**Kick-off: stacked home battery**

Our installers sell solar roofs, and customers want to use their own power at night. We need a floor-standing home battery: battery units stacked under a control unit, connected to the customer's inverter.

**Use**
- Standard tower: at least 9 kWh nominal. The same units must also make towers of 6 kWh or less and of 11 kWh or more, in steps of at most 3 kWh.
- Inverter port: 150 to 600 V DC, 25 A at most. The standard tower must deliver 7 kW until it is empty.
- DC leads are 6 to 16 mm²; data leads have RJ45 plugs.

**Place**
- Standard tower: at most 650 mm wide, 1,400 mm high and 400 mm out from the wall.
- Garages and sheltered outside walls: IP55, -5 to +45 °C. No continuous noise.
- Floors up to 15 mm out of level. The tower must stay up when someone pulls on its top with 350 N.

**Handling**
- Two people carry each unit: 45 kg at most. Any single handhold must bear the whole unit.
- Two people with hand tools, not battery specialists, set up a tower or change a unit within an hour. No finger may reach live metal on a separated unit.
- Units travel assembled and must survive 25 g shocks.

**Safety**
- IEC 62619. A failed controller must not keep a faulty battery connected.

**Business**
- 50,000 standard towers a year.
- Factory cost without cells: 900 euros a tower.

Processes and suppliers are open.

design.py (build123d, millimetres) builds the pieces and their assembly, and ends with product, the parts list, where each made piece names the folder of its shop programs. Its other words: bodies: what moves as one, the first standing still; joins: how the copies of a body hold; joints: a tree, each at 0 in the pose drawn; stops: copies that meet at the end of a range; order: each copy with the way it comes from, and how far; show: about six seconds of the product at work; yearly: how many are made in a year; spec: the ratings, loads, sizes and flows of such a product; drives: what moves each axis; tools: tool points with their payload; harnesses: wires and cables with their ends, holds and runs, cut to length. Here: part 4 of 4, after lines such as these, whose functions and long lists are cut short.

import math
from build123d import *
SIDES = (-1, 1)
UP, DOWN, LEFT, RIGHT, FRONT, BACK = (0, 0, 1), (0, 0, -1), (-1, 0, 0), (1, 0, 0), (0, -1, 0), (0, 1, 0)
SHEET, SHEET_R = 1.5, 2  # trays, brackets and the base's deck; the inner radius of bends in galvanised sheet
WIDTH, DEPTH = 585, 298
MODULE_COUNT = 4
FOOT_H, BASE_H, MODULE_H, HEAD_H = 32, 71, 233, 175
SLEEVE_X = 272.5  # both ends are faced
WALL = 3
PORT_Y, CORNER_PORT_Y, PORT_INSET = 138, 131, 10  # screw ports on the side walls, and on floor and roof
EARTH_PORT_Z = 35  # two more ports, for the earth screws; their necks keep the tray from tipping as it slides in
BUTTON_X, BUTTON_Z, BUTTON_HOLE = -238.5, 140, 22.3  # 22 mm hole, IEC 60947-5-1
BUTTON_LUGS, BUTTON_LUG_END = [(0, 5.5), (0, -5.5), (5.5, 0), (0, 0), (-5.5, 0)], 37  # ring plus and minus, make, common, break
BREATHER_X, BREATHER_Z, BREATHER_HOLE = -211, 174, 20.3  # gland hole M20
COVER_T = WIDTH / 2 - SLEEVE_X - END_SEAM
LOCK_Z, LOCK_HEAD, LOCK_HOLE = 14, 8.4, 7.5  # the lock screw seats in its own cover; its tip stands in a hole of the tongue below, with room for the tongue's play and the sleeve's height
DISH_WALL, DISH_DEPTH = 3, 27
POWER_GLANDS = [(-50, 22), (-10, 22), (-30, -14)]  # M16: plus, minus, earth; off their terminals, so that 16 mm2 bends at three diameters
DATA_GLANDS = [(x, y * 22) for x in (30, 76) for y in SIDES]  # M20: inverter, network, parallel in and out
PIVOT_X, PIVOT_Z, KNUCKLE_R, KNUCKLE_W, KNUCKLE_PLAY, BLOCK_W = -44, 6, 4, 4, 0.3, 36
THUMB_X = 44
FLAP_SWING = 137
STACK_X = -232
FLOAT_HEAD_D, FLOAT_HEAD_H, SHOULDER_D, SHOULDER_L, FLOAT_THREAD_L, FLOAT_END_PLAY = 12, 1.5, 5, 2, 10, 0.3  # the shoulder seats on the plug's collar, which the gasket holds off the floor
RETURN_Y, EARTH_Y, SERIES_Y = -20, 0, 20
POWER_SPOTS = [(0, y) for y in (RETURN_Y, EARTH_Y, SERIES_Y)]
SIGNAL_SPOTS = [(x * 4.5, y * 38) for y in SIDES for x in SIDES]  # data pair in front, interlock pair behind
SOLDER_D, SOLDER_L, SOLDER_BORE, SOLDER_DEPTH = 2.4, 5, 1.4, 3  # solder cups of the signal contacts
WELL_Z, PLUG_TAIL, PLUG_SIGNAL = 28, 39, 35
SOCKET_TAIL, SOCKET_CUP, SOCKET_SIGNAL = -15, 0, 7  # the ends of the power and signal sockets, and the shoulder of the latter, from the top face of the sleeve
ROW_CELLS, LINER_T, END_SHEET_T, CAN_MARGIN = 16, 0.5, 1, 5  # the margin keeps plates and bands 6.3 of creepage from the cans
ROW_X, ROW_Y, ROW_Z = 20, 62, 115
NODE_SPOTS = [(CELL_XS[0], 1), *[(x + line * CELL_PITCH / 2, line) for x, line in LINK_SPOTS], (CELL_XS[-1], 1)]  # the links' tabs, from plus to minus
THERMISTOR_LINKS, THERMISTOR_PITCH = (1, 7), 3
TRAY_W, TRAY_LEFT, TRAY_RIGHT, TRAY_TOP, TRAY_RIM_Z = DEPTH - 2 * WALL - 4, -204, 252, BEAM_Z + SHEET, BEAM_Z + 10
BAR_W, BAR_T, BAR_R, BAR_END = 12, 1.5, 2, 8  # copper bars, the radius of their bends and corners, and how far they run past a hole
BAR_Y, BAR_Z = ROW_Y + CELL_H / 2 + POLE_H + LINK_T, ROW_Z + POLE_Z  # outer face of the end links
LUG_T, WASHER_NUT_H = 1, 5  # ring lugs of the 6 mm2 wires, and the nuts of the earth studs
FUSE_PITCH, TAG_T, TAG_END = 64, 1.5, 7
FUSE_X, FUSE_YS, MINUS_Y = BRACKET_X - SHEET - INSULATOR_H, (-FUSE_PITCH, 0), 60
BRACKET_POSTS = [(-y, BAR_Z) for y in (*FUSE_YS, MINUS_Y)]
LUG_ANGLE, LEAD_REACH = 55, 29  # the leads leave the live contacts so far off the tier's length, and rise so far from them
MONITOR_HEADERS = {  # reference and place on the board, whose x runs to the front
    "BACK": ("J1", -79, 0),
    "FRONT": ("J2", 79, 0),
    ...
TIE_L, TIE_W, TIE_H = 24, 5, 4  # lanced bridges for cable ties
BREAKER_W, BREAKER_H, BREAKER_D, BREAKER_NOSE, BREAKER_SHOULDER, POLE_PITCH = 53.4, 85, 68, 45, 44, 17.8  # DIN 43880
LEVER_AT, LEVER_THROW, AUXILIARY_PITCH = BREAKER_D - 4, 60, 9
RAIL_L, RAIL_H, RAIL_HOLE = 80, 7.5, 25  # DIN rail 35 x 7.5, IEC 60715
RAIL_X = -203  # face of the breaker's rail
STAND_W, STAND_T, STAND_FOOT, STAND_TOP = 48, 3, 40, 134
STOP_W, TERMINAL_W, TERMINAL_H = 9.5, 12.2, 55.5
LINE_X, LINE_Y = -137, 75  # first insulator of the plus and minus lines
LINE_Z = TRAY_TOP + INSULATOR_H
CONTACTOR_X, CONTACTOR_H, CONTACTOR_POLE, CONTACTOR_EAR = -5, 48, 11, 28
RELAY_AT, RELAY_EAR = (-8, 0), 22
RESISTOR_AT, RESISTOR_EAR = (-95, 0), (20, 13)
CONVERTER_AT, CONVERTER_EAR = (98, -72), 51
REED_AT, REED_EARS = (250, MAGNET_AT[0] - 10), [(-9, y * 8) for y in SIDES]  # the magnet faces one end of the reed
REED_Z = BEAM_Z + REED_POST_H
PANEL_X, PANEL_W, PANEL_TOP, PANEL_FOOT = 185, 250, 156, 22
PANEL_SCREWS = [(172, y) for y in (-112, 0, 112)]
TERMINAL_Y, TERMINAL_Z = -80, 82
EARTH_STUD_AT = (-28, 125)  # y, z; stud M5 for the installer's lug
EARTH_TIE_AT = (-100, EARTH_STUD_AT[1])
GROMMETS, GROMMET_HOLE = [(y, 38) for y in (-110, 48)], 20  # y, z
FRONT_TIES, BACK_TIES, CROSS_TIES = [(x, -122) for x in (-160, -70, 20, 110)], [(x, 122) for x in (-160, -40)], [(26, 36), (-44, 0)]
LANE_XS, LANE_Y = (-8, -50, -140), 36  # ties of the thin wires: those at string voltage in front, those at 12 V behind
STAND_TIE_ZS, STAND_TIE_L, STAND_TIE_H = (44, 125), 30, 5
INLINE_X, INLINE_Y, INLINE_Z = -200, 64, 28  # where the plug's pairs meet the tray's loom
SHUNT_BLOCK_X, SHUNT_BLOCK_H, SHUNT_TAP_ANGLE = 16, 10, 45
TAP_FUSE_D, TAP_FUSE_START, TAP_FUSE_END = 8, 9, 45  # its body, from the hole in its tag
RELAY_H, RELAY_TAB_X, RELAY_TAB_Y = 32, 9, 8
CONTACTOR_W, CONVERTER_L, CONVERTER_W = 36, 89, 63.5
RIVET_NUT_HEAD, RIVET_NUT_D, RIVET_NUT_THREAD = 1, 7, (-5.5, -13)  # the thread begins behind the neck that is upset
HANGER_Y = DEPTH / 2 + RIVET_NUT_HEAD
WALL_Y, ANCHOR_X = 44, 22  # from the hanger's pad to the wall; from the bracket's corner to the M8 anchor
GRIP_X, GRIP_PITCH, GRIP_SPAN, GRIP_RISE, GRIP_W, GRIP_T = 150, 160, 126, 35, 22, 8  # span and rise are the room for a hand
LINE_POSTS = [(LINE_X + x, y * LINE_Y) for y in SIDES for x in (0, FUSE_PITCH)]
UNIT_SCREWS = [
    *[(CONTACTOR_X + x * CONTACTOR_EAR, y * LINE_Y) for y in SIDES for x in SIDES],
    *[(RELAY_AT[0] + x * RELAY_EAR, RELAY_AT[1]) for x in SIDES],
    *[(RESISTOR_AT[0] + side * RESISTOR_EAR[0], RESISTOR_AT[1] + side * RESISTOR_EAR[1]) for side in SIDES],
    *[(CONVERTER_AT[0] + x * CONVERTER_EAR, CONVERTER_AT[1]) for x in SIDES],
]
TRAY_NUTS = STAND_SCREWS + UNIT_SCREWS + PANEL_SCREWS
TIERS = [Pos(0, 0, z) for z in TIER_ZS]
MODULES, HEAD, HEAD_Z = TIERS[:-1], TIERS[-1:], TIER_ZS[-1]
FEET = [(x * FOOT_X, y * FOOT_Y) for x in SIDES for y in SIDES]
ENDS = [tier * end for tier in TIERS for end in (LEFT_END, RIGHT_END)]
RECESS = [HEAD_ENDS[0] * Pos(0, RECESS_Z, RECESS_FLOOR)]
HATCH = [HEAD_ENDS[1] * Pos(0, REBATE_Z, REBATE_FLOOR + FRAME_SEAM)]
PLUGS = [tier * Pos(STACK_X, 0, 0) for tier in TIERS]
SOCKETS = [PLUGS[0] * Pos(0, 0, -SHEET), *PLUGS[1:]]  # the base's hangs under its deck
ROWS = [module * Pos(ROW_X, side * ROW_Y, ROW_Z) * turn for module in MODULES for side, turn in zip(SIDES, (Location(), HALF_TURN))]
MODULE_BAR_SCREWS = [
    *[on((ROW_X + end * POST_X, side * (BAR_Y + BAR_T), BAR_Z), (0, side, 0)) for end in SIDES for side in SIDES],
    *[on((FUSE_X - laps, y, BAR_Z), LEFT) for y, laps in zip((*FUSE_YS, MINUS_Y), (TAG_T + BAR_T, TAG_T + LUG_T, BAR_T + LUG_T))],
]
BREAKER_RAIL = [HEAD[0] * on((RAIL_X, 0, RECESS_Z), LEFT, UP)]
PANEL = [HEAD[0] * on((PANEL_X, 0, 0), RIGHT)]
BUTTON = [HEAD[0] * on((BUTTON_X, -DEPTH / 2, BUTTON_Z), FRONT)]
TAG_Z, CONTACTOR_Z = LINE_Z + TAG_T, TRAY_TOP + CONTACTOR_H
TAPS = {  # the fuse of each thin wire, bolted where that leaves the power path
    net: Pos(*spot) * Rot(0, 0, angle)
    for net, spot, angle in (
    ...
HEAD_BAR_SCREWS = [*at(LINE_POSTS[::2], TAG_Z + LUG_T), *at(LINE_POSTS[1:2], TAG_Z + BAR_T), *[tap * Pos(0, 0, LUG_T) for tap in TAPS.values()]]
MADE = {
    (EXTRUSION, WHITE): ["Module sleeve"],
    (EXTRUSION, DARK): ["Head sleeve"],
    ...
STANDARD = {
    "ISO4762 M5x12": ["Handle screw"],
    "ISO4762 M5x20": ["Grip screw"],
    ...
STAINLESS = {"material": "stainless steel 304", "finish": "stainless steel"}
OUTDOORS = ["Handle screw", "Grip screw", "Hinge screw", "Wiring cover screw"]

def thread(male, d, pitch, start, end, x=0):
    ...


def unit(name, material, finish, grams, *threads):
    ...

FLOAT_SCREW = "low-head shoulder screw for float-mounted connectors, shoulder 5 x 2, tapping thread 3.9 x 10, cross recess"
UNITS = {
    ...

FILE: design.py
    "Hinge pin": unit("centre-knurled hinge pin 3 x 45, for plastics", "stainless steel 303", "stainless steel", 2.6),
    "Guide pin": unit("end-knurled pin 6 x 35 with taper nose, for plastics", "stainless steel 303", "stainless steel", 7.6),
    "Thumb screw": unit("knurled thumb screw M4 x 12, with collar, head 16 x 9.5", "stainless steel 303", "stainless steel", 8.7, thread(True, 4, 0.7, 0, -12)),
    "Lock screw": unit("countersunk screw M4 x 12, cross recess, ISO 7046", "stainless steel 304", "stainless steel", 1.4, thread(True, 4, 0.7, -2.2, -12)),
    "Connector screw": unit("countersunk tapping screw 3.9 x 13, cross recess, ISO 7050", "stainless steel 304", "stainless steel", 1.2, thread(True, 3.9, -1.4, -1.8, -13)),
    "Float screw": unit(FLOAT_SCREW, "stainless steel 304", "stainless steel", 2.5, thread(True, 3.9, -1.4, -SHOULDER_L, -SHOULDER_L - FLOAT_THREAD_L)),
    "Hanger screw": unit("hexagon screw M5 x 16 with captive conical washer", "zinc steel", "zinc steel", 4.2, thread(True, 5, 0.8, 0, -15)),
    "Hanger bolt": unit("hexagon screw M6 x 14 with captive conical washer", "zinc steel", "zinc steel", 6, thread(True, 6, 1, 0, -13)),
    **dict.fromkeys(["Earth nut", "Strap nut"], unit("hexagon nut M5 with captive conical washer", "zinc steel", "zinc steel", 1.6, thread(False, 5, 0.8, 0, WASHER_NUT_H))),
    **dict.fromkeys(
        ["Bar screw", "Bridge screw", "Pin screw", "Socket screw", "Insulator screw", "Earth screw"],
        unit("hexagon screw M5 x 10 with captive conical washer", "zinc steel", "zinc steel", 3.4, thread(True, 5, 0.8, 0, -9)),
    ),
}
PIECES = {
    **{name: {"folder": name.lower().replace(" ", "_"), "material": material, "finish": finish} for (material, finish), names in MADE.items() for name in names},
    **{name: {"bought": size, **(STAINLESS if name in OUTDOORS else {})} for size, names in STANDARD.items() for name in names},
    **UNITS,
}
PIECES["Contact sleeve"]["flexible"] = True  # a spring with a wall of 0.55

# ---------------------------------------------------------------- Joins and order of assembly, one function a sub-assembly

JOINS = []


def of(piece, number, count=1):
    """The copies of a piece in the unit of that number, counted from 0, where each unit has so many."""
    return [f"{piece}-{number * count + k + 1}" for k in range(count)]


def join(kind, these, those):
    """Joins the copies pair by pair, or all of these to a single one of those."""
    JOINS.extend([a, b, kind] for a, b in zip(these, those * len(these) if len(those) == 1 else those, strict=True))


def put(names, way=None, travel=30, **more):
    return {"put": names, **({"from": list(way), "travel": travel} if way else {}), **more}


def group(name, steps, way=None, travel=30, **more):
    """Builds a sub-assembly aside, then puts it in."""
    return [{"group": name, "steps": steps}, put([f"@{name}"], way, travel, **more)]


SENSE_BOARDS = ("Front sense board", "Back sense board")


def row_steps(r):
    side = SIDES[r % 2]
    out, along = (0, side, 0), (-side, 0, 0)
    cells, spacers, links = of("Cell", r, ROW_CELLS), of("Cell spacer", r, ROW_CELLS - 1), of("Cell link", r, ROW_CELLS - 1)
    plates, sheets, end_pads, liners, bands, splices = (of(piece, r, 2) for piece in ("End plate", "End insulator", "End pad", "Row liner", "Row band", "Band splice"))
    nuts, end_links, thermistors = (of(piece, r, 2) for piece in ("Post nut", "End link", "Thermistor"))
    carrier, lid, board, tabs = of("Link carrier", r), of("Carrier lid", r), of(SENSE_BOARDS[r % 2], r // 2), of("Sense tab", r, len(NODE_SPOTS))
    foam = [end_pads[0], *spacers, end_pads[1]]
    join("glue", foam[:-1] + foam[1:], cells * 2)  # adhesive-backed sheet, like insulators, liners and lid
    join("glue", sheets * 2, end_pads + plates)
    join("weld", splices, bands)  # spot welds, made on a gauge before the band goes on
    for liner, plate in zip(liners, plates):
        join("glue", cells, [liner])
        join("tie", bands, [plate])  # closed loops, slid on while a press holds the row short, and drawn tight by the foam
    join("weld", links * 2 + end_links, [*cells[:-1], *cells[1:], cells[0], cells[-1]])  # laser welds through the links
    join("glue", thermistors, [links[k] for k in THERMISTOR_LINKS])
    join("solder", tabs + thermistors, board)
    join("weld", tabs, [end_links[0], *links, end_links[1]])  # laser welds
    join("glue", board + lid, carrier)
    pile = [sheets[0], *[name for pair in zip(foam, cells) for name in pair], foam[-1], sheets[1], plates[1]]
    return [
        put(plates[:1]),
        *[put([name], along) for name in pile],
        put(liners[:1], DOWN),
        put(liners[1:], UP),
        *group(f"outer band {r + 1}", [put(bands[:1]), put(splices[:1], UP)], out, 50),
        *group(f"inner band {r + 1}", [put(bands[1:]), put(splices[1:], UP)], (0, -side, 0), 50),
        put(carrier, out),
        put(nuts, out),
        *group(f"links {r + 1}", [put(links + end_links), put(tabs, out), put(board, (0, -side, 0)), put(thermistors, out)], out),
        put(lid, out),
    ]


def block_steps(m):
    """The cell block on its tray, with monitor board, fuse and leads."""
    tray, nuts, bracket, standoffs = of("Module tray", m), of("Plate nut", m, 8), of("Monitor bracket", m), of("Standoff", m, 6)
    screws, gap_pads = of("Bar screw", m, len(MODULE_BAR_SCREWS)), of("Gap pad", m, 2)
    members, barrier = of("Cross member", m, 2), of("Row barrier", m)
    front, back = ([*group(f"row {r + 1}", row_steps(r), UP, 200), put(of("Plate bolt", r, 4), UP, 200)] for r in (2 * m, 2 * m + 1))
    join("press", nuts, tray)  # self-clinching, like all nuts, standoffs and studs that are pressed into sheet
    join("glue", of("Cell", 2 * m, ROW_CELLS), barrier)
    join("glue", gap_pads, tray)  # they stick by their own tack
    join("press", standoffs, bracket)
    return [
        put(tray),
        put(nuts, DOWN),
        put(gap_pads + members, UP),
        *front,
        put(barrier, BACK),
        *back,
        put(of("Row tie", m), RIGHT),
        put(of("Tie screw", m, 4), RIGHT),
        *group(f"bracket {m + 1}", [put(bracket), put(standoffs, RIGHT), put(of("Insulator", m, 3), LEFT), put(of("Insulator screw", m, 3), RIGHT)], path=[[-3, 0, 0], [0, 0, 5], [-50, 0, 0]]),
        put(of("Bracket screw", m, 4), LEFT),
        put(of("Monitor board", m), LEFT),
        put(of("Board screw", m, 6), LEFT),
        put(of("Module fuse", m), LEFT, 50),
        put(of("Fuse lead", m) + of("Negative lead", m), LEFT, 50),
        put(screws[4:5], LEFT, 50),
        put(of("Row bridge", m), RIGHT, 60),
        put(screws[0:4:2], FRONT),
        put(screws[1:4:2], BACK),
    ]


def socket_steps(s):
    body, contacts, signals, gasket = of("Socket body", s), of("Power socket", s, 3), of("Signal socket", s, 4), of("Connector gasket", s)
    join("press", contacts + signals, body)
    join("glue", gasket, body)
    steps = [put(body)]
    for contact, sleeve in zip(contacts, of("Contact sleeve", s, 3)):
        join("press", [sleeve], [contact])
        steps += group(contact.lower().replace("-", " "), [put([contact]), put([sleeve], UP)], DOWN, 40)
    return [*steps, put(signals + gasket, UP, 40)]


def plug_steps(t):
    """Builds a tier's plug, bolts the leads to its pins outside the sleeve, brings it in through the left end and fits its shoulder screws."""
    body, gasket, guides = of("Plug body", t), of("Plug gasket", t), of("Guide pin", t, 2)
    pins, caps, signals, clips = of("Power pin", t, 2), of("Pin cap", t, 2), of("Signal pin", t, 4), of("Pin clip", t, 4)
    join("press", pins + of("Earth pin", t) + guides, body)
    join("press", caps, pins)
    join("glue", gasket, body)
    steps = [
        put(body),
        put(pins + of("Earth pin", t), UP, 40),
        put(caps + guides + signals, DOWN, 40),
        put(clips[::2], LEFT),
        put(clips[1::2], RIGHT),
        put(of("Stack seal", t) + gasket, DOWN),
        put(of("Pin screw", t, 3), UP),
    ]
    return [*group(f"plug {t + 1}", steps, path=[[0, 0, 5], [-80, 0, 0]]), put(of("Float screw", t, 4), DOWN)]


def module_steps(m):
    steps = [
        put(of("Module sleeve", m)),
        put(of("Breather", m), BACK),
        put(of("Breather nut", m), path=[[0, -30, 0], [-90, 0, 0]]),
        *plug_steps(m),
        *group(f"socket {m + 1}", [*socket_steps(m + 1), put(of("Socket screw", m, 3), DOWN)], path=[[0, 0, -33], [-80, 0, 0]]),
        put(of("Connector screw", m + 1, 4), UP),
        *group(f"block {m + 1}", block_steps(m), RIGHT, 530),
        put(of("Tray screw", m, 4), DOWN),
        put(of("Earth screw", m), LEFT),
        put(of("Bar screw", m, len(MODULE_BAR_SCREWS))[5:], LEFT, 80),
    ]
    for e, way in ((2 * m, LEFT), (2 * m + 1, RIGHT)):
        cover, gasket = of("Module cover", e), of("Module gasket", e)
        join("glue", gasket, cover)
        steps += group(f"cover {e + 1}", [put(cover), put(gasket, (-way[0], 0, 0)), put(of("Handle", e), way), put(of("Handle screw", e, 2), way)], way, 40)
        steps.append(put(of("Cover screw", e, 6), way, 40))
    return steps


def in_head(piece, in_module, count):
    """The head's copies of a piece of which each module has so many."""
    return [f"{piece}-{MODULE_COUNT * in_module + k + 1}" for k in range(count)]


def rail_steps(k, plate, devices, out, along):
    """Screws a rail to its plate and slides the devices on between two end stops."""
    rail, nuts, stops = of("Rail", k), of("Rail nut", k, 2), of("End stop", k, 2)
    join("press", nuts, [plate])
    join("clamp", stops, rail)
    return [put([plate]), put(nuts, (-out[0], 0, 0)), put(rail, out), put(of("Rail screw", k, 2), out), *[put(names, along, 100) for names in (stops[:1], *devices, stops[1:])]]


def control_steps():
    """The head's tray with all that switches, measures and connects."""
    nuts = of("Tray nut", 0, len(TRAY_NUTS)) + of("Reed standoff", 0, 2)
    floor_nuts, master_posts, interface_posts = of("Floor nut", 0, 4), of("Standoff", MODULE_COUNT, 6), of("Standoff", MODULE_COUNT + 1, 6)[:4]
    join("press", nuts + floor_nuts + master_posts, ["Head tray-1"])
    join("press", interface_posts + ["Earth stud-1"], ["Connection panel-1"])
    panel = [
        *rail_steps(1, "Connection panel-1", [["Terminal-1"], ["Terminal-2"]], RIGHT, BACK),
        put(interface_posts + ["Earth stud-1"], LEFT),
        put(of("Grommet", 0, 2), RIGHT),
        put(["Interface board-1"], RIGHT),
        put(of("Board screw", MODULE_COUNT + 1, 6)[:4], RIGHT),
        put(["Earth nut-1"], RIGHT),
        put(["Earth nut-2"], RIGHT),
    ]
    return [
        put(["Head tray-1"]),
        put(nuts + master_posts, DOWN),
        put(floor_nuts, UP),
        *[put(in_head(piece, len(BRACKET_POSTS), len(LINE_POSTS)), way) for piece, way in (("Insulator", UP), ("Insulator screw", DOWN))],
        *group("breaker", rail_steps(0, "Breaker stand-1", [["Breaker-1", "Breaker lever-1"]], LEFT, UP), UP),
        put(of("Stand screw", 0, 2), UP),
        put([*of("Contactor", 0, 2), "Precharge relay-1", "Precharge resistor-1", "Converter-1", "Reed switch-1"], UP, 60),
        put(of("Unit screw", 0, len(UNIT_SCREWS)) + of("Reed screw", 0, 2), UP, 60),
        put(["Master board-1"], UP),
        put(of("Board screw", MODULE_COUNT, 6), UP),
        put(["Shunt-1", "Fuse-1"], UP),
        put(of("Contactor bar", 0, 2), UP),
        put(of("Tap fuse", 0, len(TAPS)), UP),
        put(in_head("Bar screw", len(MODULE_BAR_SCREWS), len(HEAD_BAR_SCREWS)), UP),
        *group("panel", panel, UP, 60),
        put(of("Panel screw", 0, len(PANEL_SCREWS)), UP),
    ]


def head_steps():
    t, rivet_nuts, gaskets = MODULE_COUNT, of("Rivet nut", 0, 8), of("Head gasket", 0, 2)
    screws, earth_screws = in_head("Cover screw", 12, 10), in_head("Earth screw", 1, 2)
    join("crimp", rivet_nuts, ["Head sleeve-1"])  # their necks are upset into a bead behind the wall
    join("glue", [*gaskets, "Flap seal-1"], ["Breaker end-1", "Wiring end-1", "Breaker end-1"])
    join("glue", ["Wiring gasket-1", "Magnet-1"], ["Wiring cover-1"])
    join("press", ["Hinge pin-1"], ["Hinge block-1"])
    breaker_end = [
        put(["Breaker end-1"]),
        put(gaskets[:1], RIGHT),
        put(["Flap seal-1"], LEFT, 40),
        *group("flap", [put(["Hinge block-1"]), put(["Breaker flap-1"], LEFT), put(["Hinge pin-1"], UP, 60)], LEFT, 40),
        put(of("Hinge screw", 0, 2), LEFT, 40),
        put(["Thumb screw-1"], LEFT, 40),
    ]
    wiring_cover = [
        put(["Wiring cover-1"]),
        put(["Wiring gasket-1", "Magnet-1"], LEFT, 40),
        put(of("Power gland", 0, 3) + of("Data gland", 0, 4), RIGHT, 50),
        put(of("Power gland nut", 0, 3) + of("Data gland nut", 0, 4), LEFT),
    ]
    return [
        put(["Head sleeve-1"]),
        put(rivet_nuts[:4], BACK),
        put(rivet_nuts[4:], UP),
        put(["Button body-1", "Button-1"], FRONT, 50),
        put(["Button nut-1"], path=[[0, 40, 0], [-60, 0, 0]]),
        *group("control tray", control_steps(), RIGHT, 570),
        put(of("Tray screw", t, 4), DOWN),
        *plug_steps(t),
        put(earth_screws[:1], LEFT),
        put(earth_screws[1:], RIGHT),
        *group("breaker end", breaker_end, LEFT, 50),
        put(screws[:5], LEFT, 40),
        *group("wiring end", [put(["Wiring end-1"]), put(gaskets[1:], LEFT)], RIGHT),
        put(screws[5:], RIGHT, 40),
        *group("wiring cover", wiring_cover, RIGHT, 60),
        put(of("Wiring cover screw", 0, 4), RIGHT),
        put(of("Hanger", 0, 2), BACK),
        put(of("Hanger screw", 0, 4), BACK),
        put(of("Grip", 0, 2), UP),
        put(of("Grip screw", 0, 4), UP),
    ]


def base_steps():
    ends, weld_nuts, studs = of("Base end", 0, 2), of("Weld nut", 0, 4), [*of("Cover stud", 0, 2), "Strap stud-1"]
    screws = of("Bridge screw", 0, len(POWER_SPOTS))
    socket = [*socket_steps(0), put(["Earth strap-1"], DOWN), put(screws[1:2], DOWN), put(["Base bridge-1"], DOWN), put(screws[::2], DOWN)]
    join("weld", [*ends, *of("Base tongue", 0, 2), "Socket plate-1"], ["Base deck-1"])  # the ends by seams that are ground flush, the tongues by spots, the plate by a watertight laser seam all round
    join("weld", weld_nuts, sorted(ends * 2))  # projection welds
    join("press", studs, ["Socket plate-1"])
    join("glue", ["Bridge gasket-1"], ["Bridge cover-1"])
    return [
        put(["Base deck-1"]),
        *group("socket plate", [put(["Socket plate-1"]), put(studs, UP)], DOWN, 80),
        put(of("Base tongue", 0, 2), DOWN, 100),
        *group("left base end", [put(ends[:1]), put(weld_nuts[:2], UP)], LEFT, 50),
        *group("right base end", [put(ends[1:]), put(weld_nuts[2:], UP)], RIGHT, 50),
        *group("base socket", socket, path=[[0, 0, -33], [18, 0, 0], [0, 0, -70]]),
        put(of("Connector screw", 0, 4), UP),
        put(["Strap nut-1"], DOWN, 70),
        *group("bridge cover", [put(["Bridge cover-1"]), put(["Bridge gasket-1"], UP)], path=[[0, 0, -25.5], [16, 0, 0], [0, 0, -10], [30, 0, 0], [0, 0, -40]]),
        put(of("Cover nut", 0, 2), DOWN, 70),
        *[step for k in range(len(FEET)) for step in group(f"foot {k + 1}", [put(of("Foot", k)), put(of("Foot nut", k), UP, 50)], DOWN, 50)],
    ]


def names_in(steps):
    return [name for step in steps for name in (names_in(step["steps"]) if "group" in step else step["put"]) if not name.startswith("@")]


TIER_NAMES = [f"module {m + 1}" for m in range(MODULE_COUNT)] + ["head"]
TIER_STEPS = [module_steps(m) for m in range(MODULE_COUNT)] + [head_steps()]
ANCHOR_STEPS = [
    put(of("Wall bracket", 0, 2), BACK),
    *[put(of(piece, k), (way * side, 0, 0)) for k, side in enumerate(SIDES) for piece, way in (("Hanger bolt", 1), ("Hanger nut", -1))],
]
ORDER = base_steps()
for t, name in enumerate(TIER_NAMES):
    ORDER += [*group(name, TIER_STEPS[t], UP, 60), put(of("Lock screw", 2 * t), LEFT), put(of("Lock screw", 2 * t + 1), RIGHT)]
ORDER += ANCHOR_STEPS

# ---------------------------------------------------------------- What moves

LIFT, SHOW_LIFT = 120, 70
LOCK_TURNS, THUMB_TURNS, FOOT_TURNS = 19 * 360, 19 * 360, 24 * 360  # until each is out; a foot levels over its first 18 mm
LOCK_FREE = 8 * 360  # the screw's tip has left the tongue, and its thread still holds it
BELOW = ["base", *TIER_NAMES[:-1]]
LOCKS = [[f"{name} left lock", f"{name} right lock"] for name in TIER_NAMES]
CONTROLS = {"button": ["Button-1"], "breaker": ["Breaker lever-1"], "flap": ["Breaker flap-1"], "thumb screw": ["Thumb screw-1"]}
BODIES = {
    "base": ["Base deck-1"],
    **{name: names_in(steps) for name, steps in zip(TIER_NAMES[:-1], TIER_STEPS)},
    "head": [name for name in names_in(TIER_STEPS[-1] + ANCHOR_STEPS) if [name] not in CONTROLS.values()],  # once the installer has anchored them, the wall brackets stay on the wall
    **CONTROLS,
    **{lock: of("Lock screw", 2 * t + k) for t, pair in enumerate(LOCKS) for k, lock in enumerate(pair)},
    **{f"foot {k + 1}": of("Foot", k) + of("Foot nut", k) for k in range(len(FEET))},  # the lock nut is slackened first, and run back up to the flange afterwards
}


def point(place, x=0, y=0, z=0):
    return [round(value, 3) for value in (place * Pos(x, y, z)).position]


def joint(name, kind, parent, where, axis, travel, **more):
    return {"name": name, "type": kind, "on": parent, "moves": name, "at": where, "axis": list(axis), "range": [0, travel], **more}


JOINTS = [
    *[
        joint(name, "slide", below, point(plug), UP, LIFT, comes_out=True, lifts_off=True, after=dict.fromkeys(locks, LOCK_FREE))
        for name, below, plug, locks in zip(TIER_NAMES, BELOW, PLUGS, LOCKS)
    ],
    *[
        joint(lock, "screw", TIER_NAMES[t], point(ENDS[2 * t + k], 0, LOCK_Z, COVER_T), (SIDES[k], 0, 0), LOCK_TURNS, pitch=0.7, comes_out=True)
        for t, pair in enumerate(LOCKS)
        for k, lock in enumerate(pair)
    ],
    *[joint(f"foot {k + 1}", "screw", "base", [x, y, FOOT_H], DOWN, FOOT_TURNS, pitch=1.5, comes_out=True) for k, (x, y) in enumerate(FEET)],
    joint("button", "slide", "head", point(BUTTON[0]), BACK, 3),
    joint("breaker", "hinge", "head", point(BREAKER_RAIL[0], z=LEVER_AT), UP, LEVER_THROW, holds_by=["Breaker-1", "Breaker lever-1"]),
    joint("flap", "hinge", "head", point(RECESS[0], PIVOT_X, 0, PIVOT_Z), DOWN, FLAP_SWING, holds_by="hand", after={"thumb screw": THUMB_TURNS}),
    joint("thumb screw", "screw", "head", point(RECESS[0], THUMB_X), LEFT, THUMB_TURNS, pitch=0.7, comes_out=True),
]
STOPS = [
    *[{"joint": name, "at": 0, "between": [upper, lower]} for name, upper, lower in zip(TIER_NAMES, [*of("Module sleeve", 0, MODULE_COUNT), "Head sleeve-1"], ["Base deck-1", *of("Module sleeve", 0, MODULE_COUNT)])],
    {"joint": "flap", "at": 0, "between": ["Breaker flap-1", "Breaker end-1"]},
    {"joint": "flap", "at": FLAP_SWING, "between": ["Breaker flap-1", "Breaker end-1"]},
]

SHOW = [
    {"move": {"thumb screw": THUMB_TURNS}, "seconds": 0.4},
    {"move": {"flap": 110}, "seconds": 0.6},
    {"move": {"breaker": LEVER_THROW}, "seconds": 0.3},
    {"move": {lock: LOCK_FREE for pair in LOCKS for lock in pair}, "seconds": 0.4},
    {"move": dict.fromkeys(TIER_NAMES, SHOW_LIFT), "seconds": 1},
    *[{"move": {name: 0}, "seconds": 0.4} for name in TIER_NAMES],
    {"move": {lock: 0 for pair in LOCKS for lock in pair}, "seconds": 0.4},
    {"move": {"breaker": 0}, "seconds": 0.3},
    {"move": {"flap": 0}, "seconds": 0.5},
    {"move": {"thumb screw": 0}, "seconds": 0.3},
    {"move": {"button": 3}, "seconds": 0.3},
    {"move": {"button": 0}, "seconds": 0.2},
]

# ---------------------------------------------------------------- Wiring
# Supplies: the string, 409.6 V 25 A, through a fast 40 A fuse in the head; 12 V 3.3 A from the converter; each monitor board from its own cells.
# The same head and modules stack two to five high, so what switches, fuses or feeds from the string is rated for 160 to 576 V.
# Each module has a fast 80 A fuse against a short circuit within the stack; the head's clears an outside fault before these begin to melt.
# Power runs in bars on the cell blocks and the head's tray, and in 6 mm2 silicone wire to the stack contacts and from the contactors through the breaker to the terminals.
# The breaker guards that path against overload. Each thin wire at string voltage begins at a 2 A fuse of its own.
# Earth: the installer's stud, a lead to the head's sleeve, a lead from each earth contact to its sleeve, a strap to the base; the covers' bare collars bear on the sleeves' bare ends.
# The converter is fed through the master board and the breaker's auxiliary contact, so that a tripped battery draws nothing.
# The master board drives both contactors, the precharge relay, the shunt trip and the button's ring; the interlock loop holds the coils' supply on.
# Without the controller, a latch cuts that supply and fires the shunt trip if the monitors report a fault or fall silent.
# It reads the shunt, the voltages on both sides of the contactors, the button, the monitor boards' data pair and the wiring cover's reed switch.

POWER_WIRE, EARTH_WIRE, LIVE_WIRE, THIN_LIVE_WIRE = "6 mm2 silicone 600 V", "6 mm2 green-yellow", "AWG18 orange 600 V", "AWG22 orange 600 V"
INTERFACE_WIRES = {  # the buses run at logic level as far as the interface board, which isolates them at their sockets
    "+12V": "red", "GND": "black", "CAN_TX": "blue", "CAN_RX": "white", "LINK_TX": "violet", "LINK_RX": "grey",
    "RS485_RX": "green", "RS485_TX": "yellow", "RS485_ON": "pink", "COVER": "brown",
}
MASTER_PLUGS = {  # the nets of each, from pin 1 on; J1 to J4 are 600 V plugs, no two of one size
    "J1": ["K+", None, "B+"],
    "J2": ["B-", None, None, "K-"],
    "J3": ["B-", None, None, None, "FEED"],
    "J4": ["SHUNT_A", "SHUNT_B"],
    "J5": ["SUPPLY", "GND"],
    "J6": ["COILS", "MINUS_COIL", "COILS", "RELAY_COIL", "COILS", "PLUS_COIL"],
    "J7": ["+12V", "TRIP", "+12V", "RING", "START", "GND", "LOOP_A", "LOOP_B", "DATA_A", "DATA_B"],
    "J8": list(INTERFACE_WIRES),
}
INTERFACE_PLUGS = {"J1": list(INTERFACE_WIRES), "J2": ["COVER", "GND"]}


def way(place, x=0, y=0, z=0):
    return [round(b - a, 3) for a, b in zip(point(place), point(place, x, y, z))]


def end(copy, by, place, where, out, **more):
    return {"on": copy, "by": by, "at": point(place, *where), "out": way(place, *out), **more}


def ring(copy, place, where, out, stud=UP, **more):
    return end(copy, "ring M5", place, where, out, row=way(place, *stud), **more)


def hold(place, where, along, **more):
    return {"at": point(place, *where), "along": way(place, *along), **more}


def sense_nets(row):
    """The pins of a row's plug: its nodes from minus to plus, a gap, and two thermistors."""
    return [*[f"{row}_C{n}" for n in range(ROW_CELLS + 1)], None, f"{row}_NTC1", f"{row}_GND", f"{row}_NTC2", f"{row}_GND"]


def pair_nets(pair, upper):
    """The pins of a data plug (0) or an interlock plug (1) on a monitor board."""
    return [f"LOOP_{leg}" if pair else f"DATA_{'UP' if upper else 'DOWN'}_{leg}" for leg in "AB"]


def sense_harness(r):
    """A lead for each node of a row and two for each thermistor, from the sense board round the corner to the monitor board."""
    row, monitor = ("FRONT", "BACK")[r % 2], of("Monitor board", r // 2)[0]
    colours = ["black", *["white"] * (ROW_CELLS - 1), "red", None, *["yellow"] * 4]
    return {
        "name": f"Sense {r + 1}",
        "after": of("Board screw", r // 2, 6)[0],
        "ends": {"row": {"board": of(SENSE_BOARDS[r % 2], r // 2)[0], "ref": "J1"}, "monitor": {"board": monitor, "ref": MONITOR_HEADERS[row][0], "keyed": "by its reach"}},
        "runs": [{"via": ["row", 90, "monitor"], "cover": "tape"}],
        "wires": [[net, f"row.{pin}", f"monitor.{pin}", f"AWG26 {colour}", 0.1] for pin, (net, colour) in enumerate(zip(sense_nets(row), colours), 1) if net],
    }


def signal_ends(piece, number, plug, z, out, pair):
    """The solder cups of a connector's data pair (0) or interlock pair (1)."""
    names = of(piece, number, 4)
    return [end(names[k], "solder", plug, (*SIGNAL_SPOTS[k], z), out) for k in (2 * pair, 2 * pair + 1)]


def pigtail(m, pair, upper):
    """A twisted pair from a module's plug or socket to the monitor board, which repeats the data and passes the interlock loop on."""
    module, board, y = MODULES[m], of("Monitor board", m)[0], SIGNAL_SPOTS[2 * pair][1]
    cups = signal_ends("Signal socket", m + 1, SOCKETS[m + 1], SOCKET_CUP, DOWN, pair) if upper else signal_ends("Signal pin", m, PLUGS[m], PLUG_SIGNAL + SOLDER_L, UP, pair)
    ref = MONITOR_HEADERS[("DATA", "LOOP")[pair] + ("_DOWN", "_UP")[upper]][0]
    plug = {"board": board, "ref": ref, "keyed": "by its colour", "after": of("Tray screw", m, 4)[0]}
    return {
        "name": f"{('Data', 'Interlock')[pair]} {('down', 'up')[upper]} {m + 1}",
        "after": cups[0]["on"],
        "ends": {"a": cups[0], "b": cups[1], "board": plug},
        "holds": {"fork": hold(module, (STACK_X, y, MODULE_H + SOCKET_CUP - 20 if upper else PLUG_SIGNAL + 25), UP)},
        "runs": [["a", 21, "fork"], ["b", 21, "fork"], {"via": ["fork", 100 if upper else 50, "board"], "cover": "twisted"}],
        "wires": [[pair_nets(pair, upper)[pin - 1], f"board.{pin}", f"{leg}.1", f"AWG24 {colour}", 0.02] for pin, leg, colour in ((1, "a", ("blue", "violet")[pair]), (2, "b", "white"))],
    }


def single_wire(name, after, first, via, second, net, wire, *amps):
    return {"name": name, "after": after, "ends": {"a": first, "b": second}, "runs": [["a", *via, "b"]], "wires": [[net, "a.1", "b.1", wire, *amps]]}


def lug_way(k):
    """The way in which its lead leaves a module's return (0), earth (1) or series (2) contact."""
    return Vector(LEFT).rotate(Axis.Z, (LUG_ANGLE, -20, -LUG_ANGLE)[k])


def pin_lug(t, k, out):
    pin = of("Earth pin", t)[0] if k == 1 else of("Power pin", t, 2)[k // 2]
    return ring(pin, PLUGS[t], (*POWER_SPOTS[k], PLUG_TAIL), out)


def sleeve_lug(t, layer, out):
    sleeve = of("Module sleeve", t)[0] if t < MODULE_COUNT else "Head sleeve-1"
    return ring(sleeve, TIERS[t], (-SLEEVE_X - layer * LUG_T, PORT_Y, EARTH_PORT_Z), out, LEFT, after=of("Earth screw", t)[0])


def earth_bond(t):
    """From a tier's earth pin to its sleeve."""
    pin = pin_lug(t, 1, lug_way(1))
    over = point(TIERS[t], 7 - SLEEVE_X, 55, 46 if t < MODULE_COUNT else 28)  # in the head it passes under the breaker's recess
    return single_wire(f"Earth bond {t + 1}", pin["on"], pin, [140, over], sleeve_lug(t, 0, FRONT), "PE", EARTH_WIRE)


def module_leads(m):
    """Bolted to the contacts on the bench; their free ends are bolted from the sleeve's open end once the cell block is in."""
    module, after, reach = MODULES[m], of("Tray screw", m, 4)[0], lug_way(2) * LEAD_REACH
    x, y, top = STACK_X + reach.X, SERIES_Y + reach.Y, MODULE_H + SOCKET_TAIL
    back, earth, plus = (ring(name, SOCKETS[m + 1], (*POWER_SPOTS[k], SOCKET_TAIL), lug_way(k), DOWN) for k, name in enumerate(of("Power socket", m + 1, 3)))
    through, minus = (pin_lug(m, k, lug_way(k)) for k in (0, 2))
    fuse = ring(of("Module fuse", m)[0], module, (FUSE_X - TAG_T, FUSE_YS[1], BAR_Z), BACK, LEFT, after=after)
    post = ring(of("Negative lead", m)[0], module, (FUSE_X - BAR_T, MINUS_Y, BAR_Z), DOWN, LEFT, after=after)
    round_pocket = [165, point(module, 11 - SLEEVE_X, 50, top - 4), point(module, 12 - SLEEVE_X, 112, top - 12), "wall", 135, point(module, 10 - SLEEVE_X, 128, ROW_Z)]
    bond = single_wire(f"Socket bond {m + 1}", earth["on"], earth, round_pocket, sleeve_lug(m, 1, UP), "PE", EARTH_WIRE)
    return [
        single_wire(f"Return lead {m + 1}", back["on"], through, [200, point(module, x, -y, 70), point(module, x, -y, 185)], back, "RETURN", f"{POWER_WIRE} black", 25),
        single_wire(f"Minus lead {m + 1}", minus["on"], minus, [145, point(module, x, y, 65)], post, f"STRING{m}", f"{POWER_WIRE} black", 25),
        single_wire(f"Plus lead {m + 1}", plus["on"], plus, [90, point(module, STACK_X - 8, y + 6, (top + BAR_Z) / 2)], fuse, f"STRING{m + 1}", f"{POWER_WIRE} red", 25),
        {**bond, "holds": {"wall": hold(module, (12 - SLEEVE_X, DEPTH / 2 - WALL - 2.6, BAR_Z), DOWN, by="tape", on=of("Module sleeve", m)[0], after=after)}},
    ]


def head_lead(side):
    """From the shunt (-1) or the main fuse (1) to its pin, in a loop that lets the plug be bolted on outside the sleeve."""
    name, unit_name, net, colour = ("Head plus lead", "Fuse-1", f"STRING{MODULE_COUNT}", "red") if side > 0 else ("Head minus lead", "Shunt-1", "RETURN", "black")
    post = ring(unit_name, HEAD[0], (LINE_X, side * LINE_Y, TAG_Z), Vector(RIGHT).rotate(Axis.Z, side * 110))
    pin = pin_lug(MODULE_COUNT, side + 1, Vector(RIGHT).rotate(Axis.Z, side * 30))
    return single_wire(name, unit_name, post, [155, point(HEAD[0], LINE_X - 26, side * 106, 64), point(HEAD[0], LINE_X - 48, side * 58, 56)], pin, net, f"{POWER_WIRE} {colour}", 25)


def tie(x, y, d, along=RIGHT):
    """A cable tie round a bundle d across, on a bridge of the head's tray."""
    return hold(HEAD[0], (x, y, TRAY_TOP + TIE_H + d / 2), along, tie="Head tray-1")


def master(ref):
    return {"board": "Master board-1", "ref": ref, "keyed": "by its size"}


def tap_lead(net):
    return end(of("Tap fuse", list(TAPS).index(net))[0], "lead", HEAD[0] * TAPS[net], (TAP_FUSE_END, 0, TAP_FUSE_D / 2), RIGHT)


def breaker(pole, side, **more):
    return end("Breaker-1", "ferrule", BREAKER_RAIL[0], (pole * POLE_PITCH, side * BREAKER_H / 2, 24), (0, side, 0), **more)


def relay_tab(x, y):
    return end("Precharge relay-1", "spade 6.3", HEAD[0], (RELAY_AT[0] + x * RELAY_TAB_X, RELAY_AT[1] + y * RELAY_TAB_Y, TRAY_TOP + RELAY_H + 1), UP)


def leads(copy, where, out, pitch=2):
    return end(copy, "lead", HEAD[0], where, out, pitch=pitch, row=list(UP))


def inline(pins, y, z, out, mate):
    """One half of a plug pair between what is fitted to the head's sleeve and what slides in with its tray."""
    return {"body": "head", "by": f"JST SM {pins}", "at": point(HEAD[0], INLINE_X, y, z), "out": list(out), "row": list(BACK), "mates": mate, "keyed": "by its reach", "after": of("Earth screw", MODULE_COUNT)[0]}


def power_harnesses():
    head, outlet_x, entry_x = HEAD[0], CONTACTOR_X + CONTACTOR_POLE, PANEL_X + SHEET + RAIL_H + 19

    def terminal(k):
        return end(f"Terminal-{k + 1}", "ferrule", head, (entry_x, TERMINAL_Y + SIDES[k] * TERMINAL_W / 2, TERMINAL_Z - TERMINAL_H / 2), DOWN)

    def resistor_pin(x):
        return end("Precharge resistor-1", "solder", head, (RESISTOR_AT[0] + x * 34, RESISTOR_AT[1], TRAY_TOP + 9), UP)

    line = {
        "name": "Contactors to breaker",
        "after": "Panel screw-1",
        "ends": {
            "plus contactor": ring("Contactor-2", head, (outlet_x, LINE_Y, CONTACTOR_Z), BACK),
            "minus contactor": ring("Contactor-1", head, (outlet_x, -LINE_Y, CONTACTOR_Z), BACK),
            "plus pole": breaker(0, 1),
            "minus pole": breaker(-1, 1),
        },
        "holds": {"t0": tie(*CROSS_TIES[0], 11, BACK), "t1": tie(*BACK_TIES[1], 11), "t2": tie(*BACK_TIES[0], 11)},
        "runs": [
            ["minus contactor", 125, "t0", 150, point(head, 30, 80, 40), point(head, 14, 122, 36), "t1"],
            ["plus contactor", 100, point(head, 0, 116, 60), "t1"],
            {"via": ["t1", 124, "t2"], "cover": "orange sleeve"},
            ["t2", 135, point(head, -212, 100, 58), "minus pole"],
            ["t2", 145, point(head, -210, 106, 74), "plus pole"],
        ],
        "wires": [["K+", "plus contactor.1", "plus pole.1", f"{POWER_WIRE} red", 25], ["K-", "minus contactor.1", "minus pole.1", f"{POWER_WIRE} black", 25]],
    }
    load = {
        "name": "Breaker to terminals",
        "after": "Panel screw-1",
        "ends": {"plus pole": breaker(0, -1), "minus pole": breaker(-1, -1), "plus terminal": terminal(0), "minus terminal": terminal(1)},
        "holds": {**{f"t{k + 1}": tie(*spot, 11) for k, spot in enumerate(FRONT_TIES)}, "fork": hold(head, (PANEL_X, *GROMMETS[0]), RIGHT)},
        "runs": [
            ["minus pole", 135, point(head, -212, -100, 58), "t1"],
            ["plus pole", 145, point(head, -210, -106, 74), "t1"],
            {"via": ["t1", 93, "t2", 93, "t3", 93, "t4", 80, "fork"], "cover": "orange sleeve"},
            ["fork", 86, point(head, 208, -110, 30), point(head, 219, -92, 26), point(head, 215, -78, 31), "minus terminal"],
            ["fork", 56, point(head, 200, -102, 32), point(head, 210, -90, 32), "plus terminal"],
        ],
        "wires": [["P+", "plus pole.1", "plus terminal.1", f"{POWER_WIRE} red", 25], ["P-", "minus pole.1", "minus terminal.1", f"{POWER_WIRE} black", 25]],
    }
    stud = ring("Earth stud-1", PANEL[0], (*EARTH_STUD_AT, SHEET), LEFT)
    port = ring("Head sleeve-1", head, (SLEEVE_X, -PORT_Y, EARTH_PORT_Z), UP, RIGHT)
    earth = single_wire("Earth lead", of("Earth screw", MODULE_COUNT + 1)[0], stud, [63, "tie", 140, point(head, 240, -130, 100)], port, "PE", EARTH_WIRE)
    return [
        line,
        load,
        single_wire("Fuse to resistor", "Panel screw-1", tap_lead("CHARGE"), [65], resistor_pin(-1), "CHARGE", LIVE_WIRE, 2),
        single_wire("Resistor to relay", "Panel screw-1", resistor_pin(1), [80], relay_tab(-1, 1), "PRE", LIVE_WIRE, 2),  # 4.6 A that die away in 0.1 s: 1 A2s
        {**earth, "holds": {"tie": hold(PANEL[0], (*EARTH_TIE_AT, SHEET + TIE_H + 2.5), RIGHT, tie="Connection panel-1")}},
    ]


def voltage_taps(side):
    """Short sleeved leads from the fuses on both poles of the minus (-1) or plus (1) contactor to the master board."""
    ref, lengths = ("J1", {"B+": 145, "K+": 95}) if side > 0 else ("J2", {"B-": 110, "K-": 70})
    taps = {
        "name": f"{'Plus' if side > 0 else 'Minus'} taps",
        "after": "Panel screw-1",
        "ends": {"board": master(ref), **{net: tap_lead(net) for net in lengths}},
        "runs": [{"via": ["board", length, net], "cover": "orange sleeve"} for net, length in lengths.items()],
        "wires": [[net, f"board.{MASTER_PLUGS[ref].index(net) + 1}", f"{net}.1", LIVE_WIRE, 0.2] for net in lengths],
    }
    if side > 0:  # the outlet's fuse guards the precharge relay's lead too
        taps["ends"]["relay"] = relay_tab(1, 1)
        taps["runs"].append(["K+", 90, "relay"])
        taps["wires"].append(["K+", "K+.1", "relay.1", LIVE_WIRE, 2])
    return taps


def shunt_pair():
    pair = MASTER_PLUGS["J4"]
    return {
        "name": "Shunt pair",
        "after": "Panel screw-1",
        "ends": {"board": master("J4"), **{net: tap_lead(net) for net in pair}},
        "holds": {"fork": hold(HEAD[0], (-30, -24, LINE_Z + SHUNT_BLOCK_H), RIGHT)},
        "runs": [{"via": ["board", 105, "fork"], "cover": "twisted"}, *[["fork", length, net] for length, net in zip((66, 36), pair)]],
        "wires": [[net, f"board.{pin}", f"{net}.1", THIN_LIVE_WIRE, 0.01] for pin, net in enumerate(pair, 1)],
    }

def converter_feed():
    """From the master board to the converter, the plus by way of the breaker's auxiliary contact."""
    return {
        "name": "Converter feed",
        "after": "Panel screw-1",
        "ends": {
            "feed": master("J3"),
            "converter": leads("Converter-1", (CONVERTER_AT[0] - CONVERTER_L / 2, CONVERTER_AT[1] + 22, TRAY_TOP + 12), LEFT, 8),
            "contact": breaker(1, -1, pitch=AUXILIARY_PITCH, row=list(UP)),
        },
        "holds": {**{f"t{k}": tie(x, -LANE_Y, 6) for k, x in enumerate(LANE_XS)}, "fork": hold(HEAD[0], (20, -LANE_Y, TRAY_TOP + 10), RIGHT)},
        "runs": [["feed", 125, "fork", 29, "t0", 43, "t1", 91, "t2", 150, point(HEAD[0], -200, -70, 100), "contact"], ["converter", 42, "fork"]],
        "wires": [
            ["B-", "feed.1", "converter.1", THIN_LIVE_WIRE, 0.2],
            ["FEED", "feed.5", "contact.1", THIN_LIVE_WIRE, 0.2],
            ["FEED_ON", "contact.2", "converter.2", THIN_LIVE_WIRE, 0.2],
        ],
    }


INLINES = {  # the plug pairs: y, z, and the colour of each net
    "Button": (-INLINE_Y, BUTTON_Z, {"+12V": "red", "RING": "green", "START": "yellow", "GND": "black"}),
    "Interlock": (INLINE_Y, INLINE_Z, {"LOOP_A": "violet", "LOOP_B": "white"}),
    "Data": (-INLINE_Y, INLINE_Z, {"DATA_A": "blue", "DATA_B": "white"}),
}


def control_loom():
    """All that runs at 12 V from the master board to the left: three coils, the shunt trip, and the three plug pairs."""
    head, stand_x = HEAD[0], RAIL_X + RAIL_H + STAND_T + STAND_TIE_H + 2
    coils = {name: leads(f"Contactor-{k + 1}", (CONTACTOR_X - 16, side * (LINE_Y - CONTACTOR_W / 2), TRAY_TOP + 20), (0, -side, 0)) for k, (name, side) in enumerate(zip(("minus", "plus"), SIDES))}
    coil_pins = ["minus.1", "minus.2", "relay a.1", "relay b.1", "plus.1", "plus.2"]
    signals = [("trip.1", "red"), ("trip.2", "brown"), *[(f"{name}.{pin}", colour) for name, (*_, nets) in INLINES.items() for pin, colour in enumerate(nets.values(), 1)]]
    return {
        "name": "Control loom",
        "after": "Panel screw-1",
        "ends": {
            "coils": master("J6"),
            "signals": master("J7"),
            **coils,
            "relay a": relay_tab(-1, -1),
            "relay b": relay_tab(1, -1),
            "trip": breaker(1, 1, pitch=AUXILIARY_PITCH, row=list(UP)),
            **{name: inline(len(nets), y, z, RIGHT, f"{name} lead.plug") for name, (y, z, nets) in INLINES.items()},
        },
        "holds": {
            **{f"t{k}": tie(x, LANE_Y, 7) for k, x in enumerate(LANE_XS)},
            "cross": tie(*CROSS_TIES[1], 4, BACK),
            **{name: hold(head, (stand_x, 0, z), BACK, tie="Breaker stand-1") for name, z in zip(("low", "high"), STAND_TIE_ZS)},
        },
        "runs": [
            {"via": ["signals", 110, point(head, 30, 48, 52), "t0", 43, "t1", 91, "t2"], "cover": "tape"},
            ["coils", 75, "t0", 60, "cross", 70, "minus"],
            ["t0", 35, "plus"],
            ["cross", 75, "relay a"],
            ["cross", 85, "relay b"],
            ["t2", 150, point(head, -200, 70, 100), "trip"],
            ["t2", 60, "Interlock"],
            {"via": ["t2", 75, "low", 80, "Data"], "cover": "twisted"},
            ["t2", 140, "high", 80, "Button"],
        ],
        "wires": [
            *[[net, f"coils.{k + 1}", pin, f"AWG22 {('red', 'black')[k % 2]}", 0.25] for k, (net, pin) in enumerate(zip(MASTER_PLUGS["J6"], coil_pins))],
            *[[net, f"signals.{k + 1}", pin, f"AWG24 {colour}", 0.02] for k, (net, (pin, colour)) in enumerate(zip(MASTER_PLUGS["J7"], signals))],
        ],
    }


def sleeve_lead(name, lugs, length):
    """From the solder lugs of the button or of the head's plug to their half of a plug pair."""
    y, z, nets = INLINES[name]
    return {
        "name": f"{name} lead",
        "after": lugs[0]["on"],
        "ends": {"plug": inline(len(nets), y, z, LEFT, f"Control loom.{name}"), **{f"lug {k + 1}": lug for k, lug in enumerate(lugs)}},
        "runs": [["plug", length, f"lug {k + 1}"] for k in range(len(lugs))],
        "wires": [[net, f"plug.{k + 1}", f"lug {k + 1}.1", f"AWG24 {colour}", 0.02] for k, (net, colour) in enumerate(nets.items())],
    }


def straight_through(name, first, via, second, colours, size, amps):
    """A cable whose wires join like pins."""
    return {
        "name": name,
        "after": "Panel screw-1",
        "ends": {"a": first, "b": second},
        "runs": [{"via": ["a", *via, "b"], "cover": "twisted"}],
        "wires": [[net, f"a.{pin}", f"b.{pin}", f"{size} {colour}", amps if pin < 3 else 0.02] for pin, (net, colour) in enumerate(colours.items(), 1)],
    }


def control_harnesses():
    output = leads("Converter-1", (CONVERTER_AT[0] + 38, CONVERTER_AT[1] + CONVERTER_W / 2, TRAY_TOP + 19), BACK, 3)
    reed = leads("Reed switch-1", (REED_AT[0], REED_AT[1] + 14, REED_Z + 4), BACK)
    bus, cover = ({"board": "Interface board-1", "ref": ref} for ref in INTERFACE_PLUGS)
    data, loop = (signal_ends("Signal pin", MODULE_COUNT, PLUGS[-1], PLUG_SIGNAL + SOLDER_L, UP, pair) for pair in (0, 1))
    return [
        *[voltage_taps(side) for side in SIDES],
        shunt_pair(),
        converter_feed(),
        control_loom(),
        sleeve_lead("Button", [end("Button body-1", "solder", BUTTON[0], (*lug, -BUTTON_LUG_END), DOWN) for lug in BUTTON_LUGS[:4]], 58),
        sleeve_lead("Interlock", loop, 48),
        sleeve_lead("Data", data, 48),
        straight_through("Converter output", output, [60], master("J5"), {"SUPPLY": "red", "GND": "black"}, "AWG18", 3.3),
        straight_through("Interface cable", master("J8"), [110, point(PANEL[0], *GROMMETS[1])], bus, INTERFACE_WIRES, "AWG24", 0.3),
        straight_through("Reed lead", reed, [70], cover, {"COVER": "brown", "GND": "black"}, "AWG24", 0.02),
    ]


LOOP_ENDS = signal_ends("Signal socket", 0, SOCKETS[0], SOCKET_CUP, DOWN, 1)
HARNESSES = [
    single_wire("Interlock link", "Bridge screw-1", LOOP_ENDS[0], [18], LOOP_ENDS[1], "LOOP", "AWG24 violet", 0.02),
    *[sense_harness(r) for r in range(len(ROWS))],
    *[pigtail(m, pair, upper) for m in range(MODULE_COUNT) for pair in (0, 1) for upper in (0, 1)],
    *[earth_bond(t) for t in range(len(TIERS))],
    *[lead for m in range(MODULE_COUNT) for lead in module_leads(m)],
    *[head_lead(side) for side in SIDES],
    *power_harnesses(),
    *control_harnesses(),
]

product = {
    "name": "Stacked home battery, 10.24 kWh",
    "yearly": 50000,
    "pieces": PIECES,
    "bodies": BODIES,
    "joins": JOINS,
    "joints": JOINTS,
    "stops": STOPS,
    "drives": [],  # everything is worked by hand
    "harnesses": HARNESSES,
    "order": ORDER,
    "show": SHOW,
    "spec": {
        "size": [WIDTH, DEPTH / 2 + HANGER_Y + WALL_Y, HEAD_Z + HEAD_H + RIVET_NUT_HEAD + GRIP_RISE + GRIP_T],  # the depth includes the wall restraint, the height the grips
        "grams": 167000,
        "volts": 409.6,
        "amps": 25,
        "ka": 2.5,
        "watts_lost": 125,
        "cooling": "AN",
        "ip": "IP55",
        "loads": [{"on": of("Handle", MODULE_COUNT - 1, 2)[0], "newtons": 375, "way": list(UP)}, {"on": "Grip-1", "newtons": 147, "way": list(UP)}],  # a whole module on one handle, and the whole head on one grip
        "mates": [
            *[[rail, "DIN rail"] for rail in of("Rail", 0, 2)],
            *[[device, "DIN foot"] for device in ("Breaker-1", "Terminal-1")],
            ["Head sleeve-1", "22 mm hole", point(BUTTON[0]), list(FRONT)],
            ["Button body-1", "22 mm device", point(BUTTON[0]), list(BACK)],
            ["Wiring cover-1", "gland hole M16", point(HATCH[0], *POWER_GLANDS[0], DISH_WALL - DISH_DEPTH), list(RIGHT)],
            ["Wiring cover-1", "gland hole M20", point(HATCH[0], *DATA_GLANDS[0], DISH_WALL - DISH_DEPTH), list(RIGHT)],
            ["Module sleeve-1", "gland hole M20", point(MODULES[0], BREATHER_X, DEPTH / 2, BREATHER_Z), list(BACK)],
        ],
        "swap": {"pull": list(UP), "grip": of("Handle", MODULE_COUNT - 1, 2)[0], "release": LOCKS[-2][0], "live": False, "tools": True},  # two handles and two lock screws, once the tiers above are off
    },
}
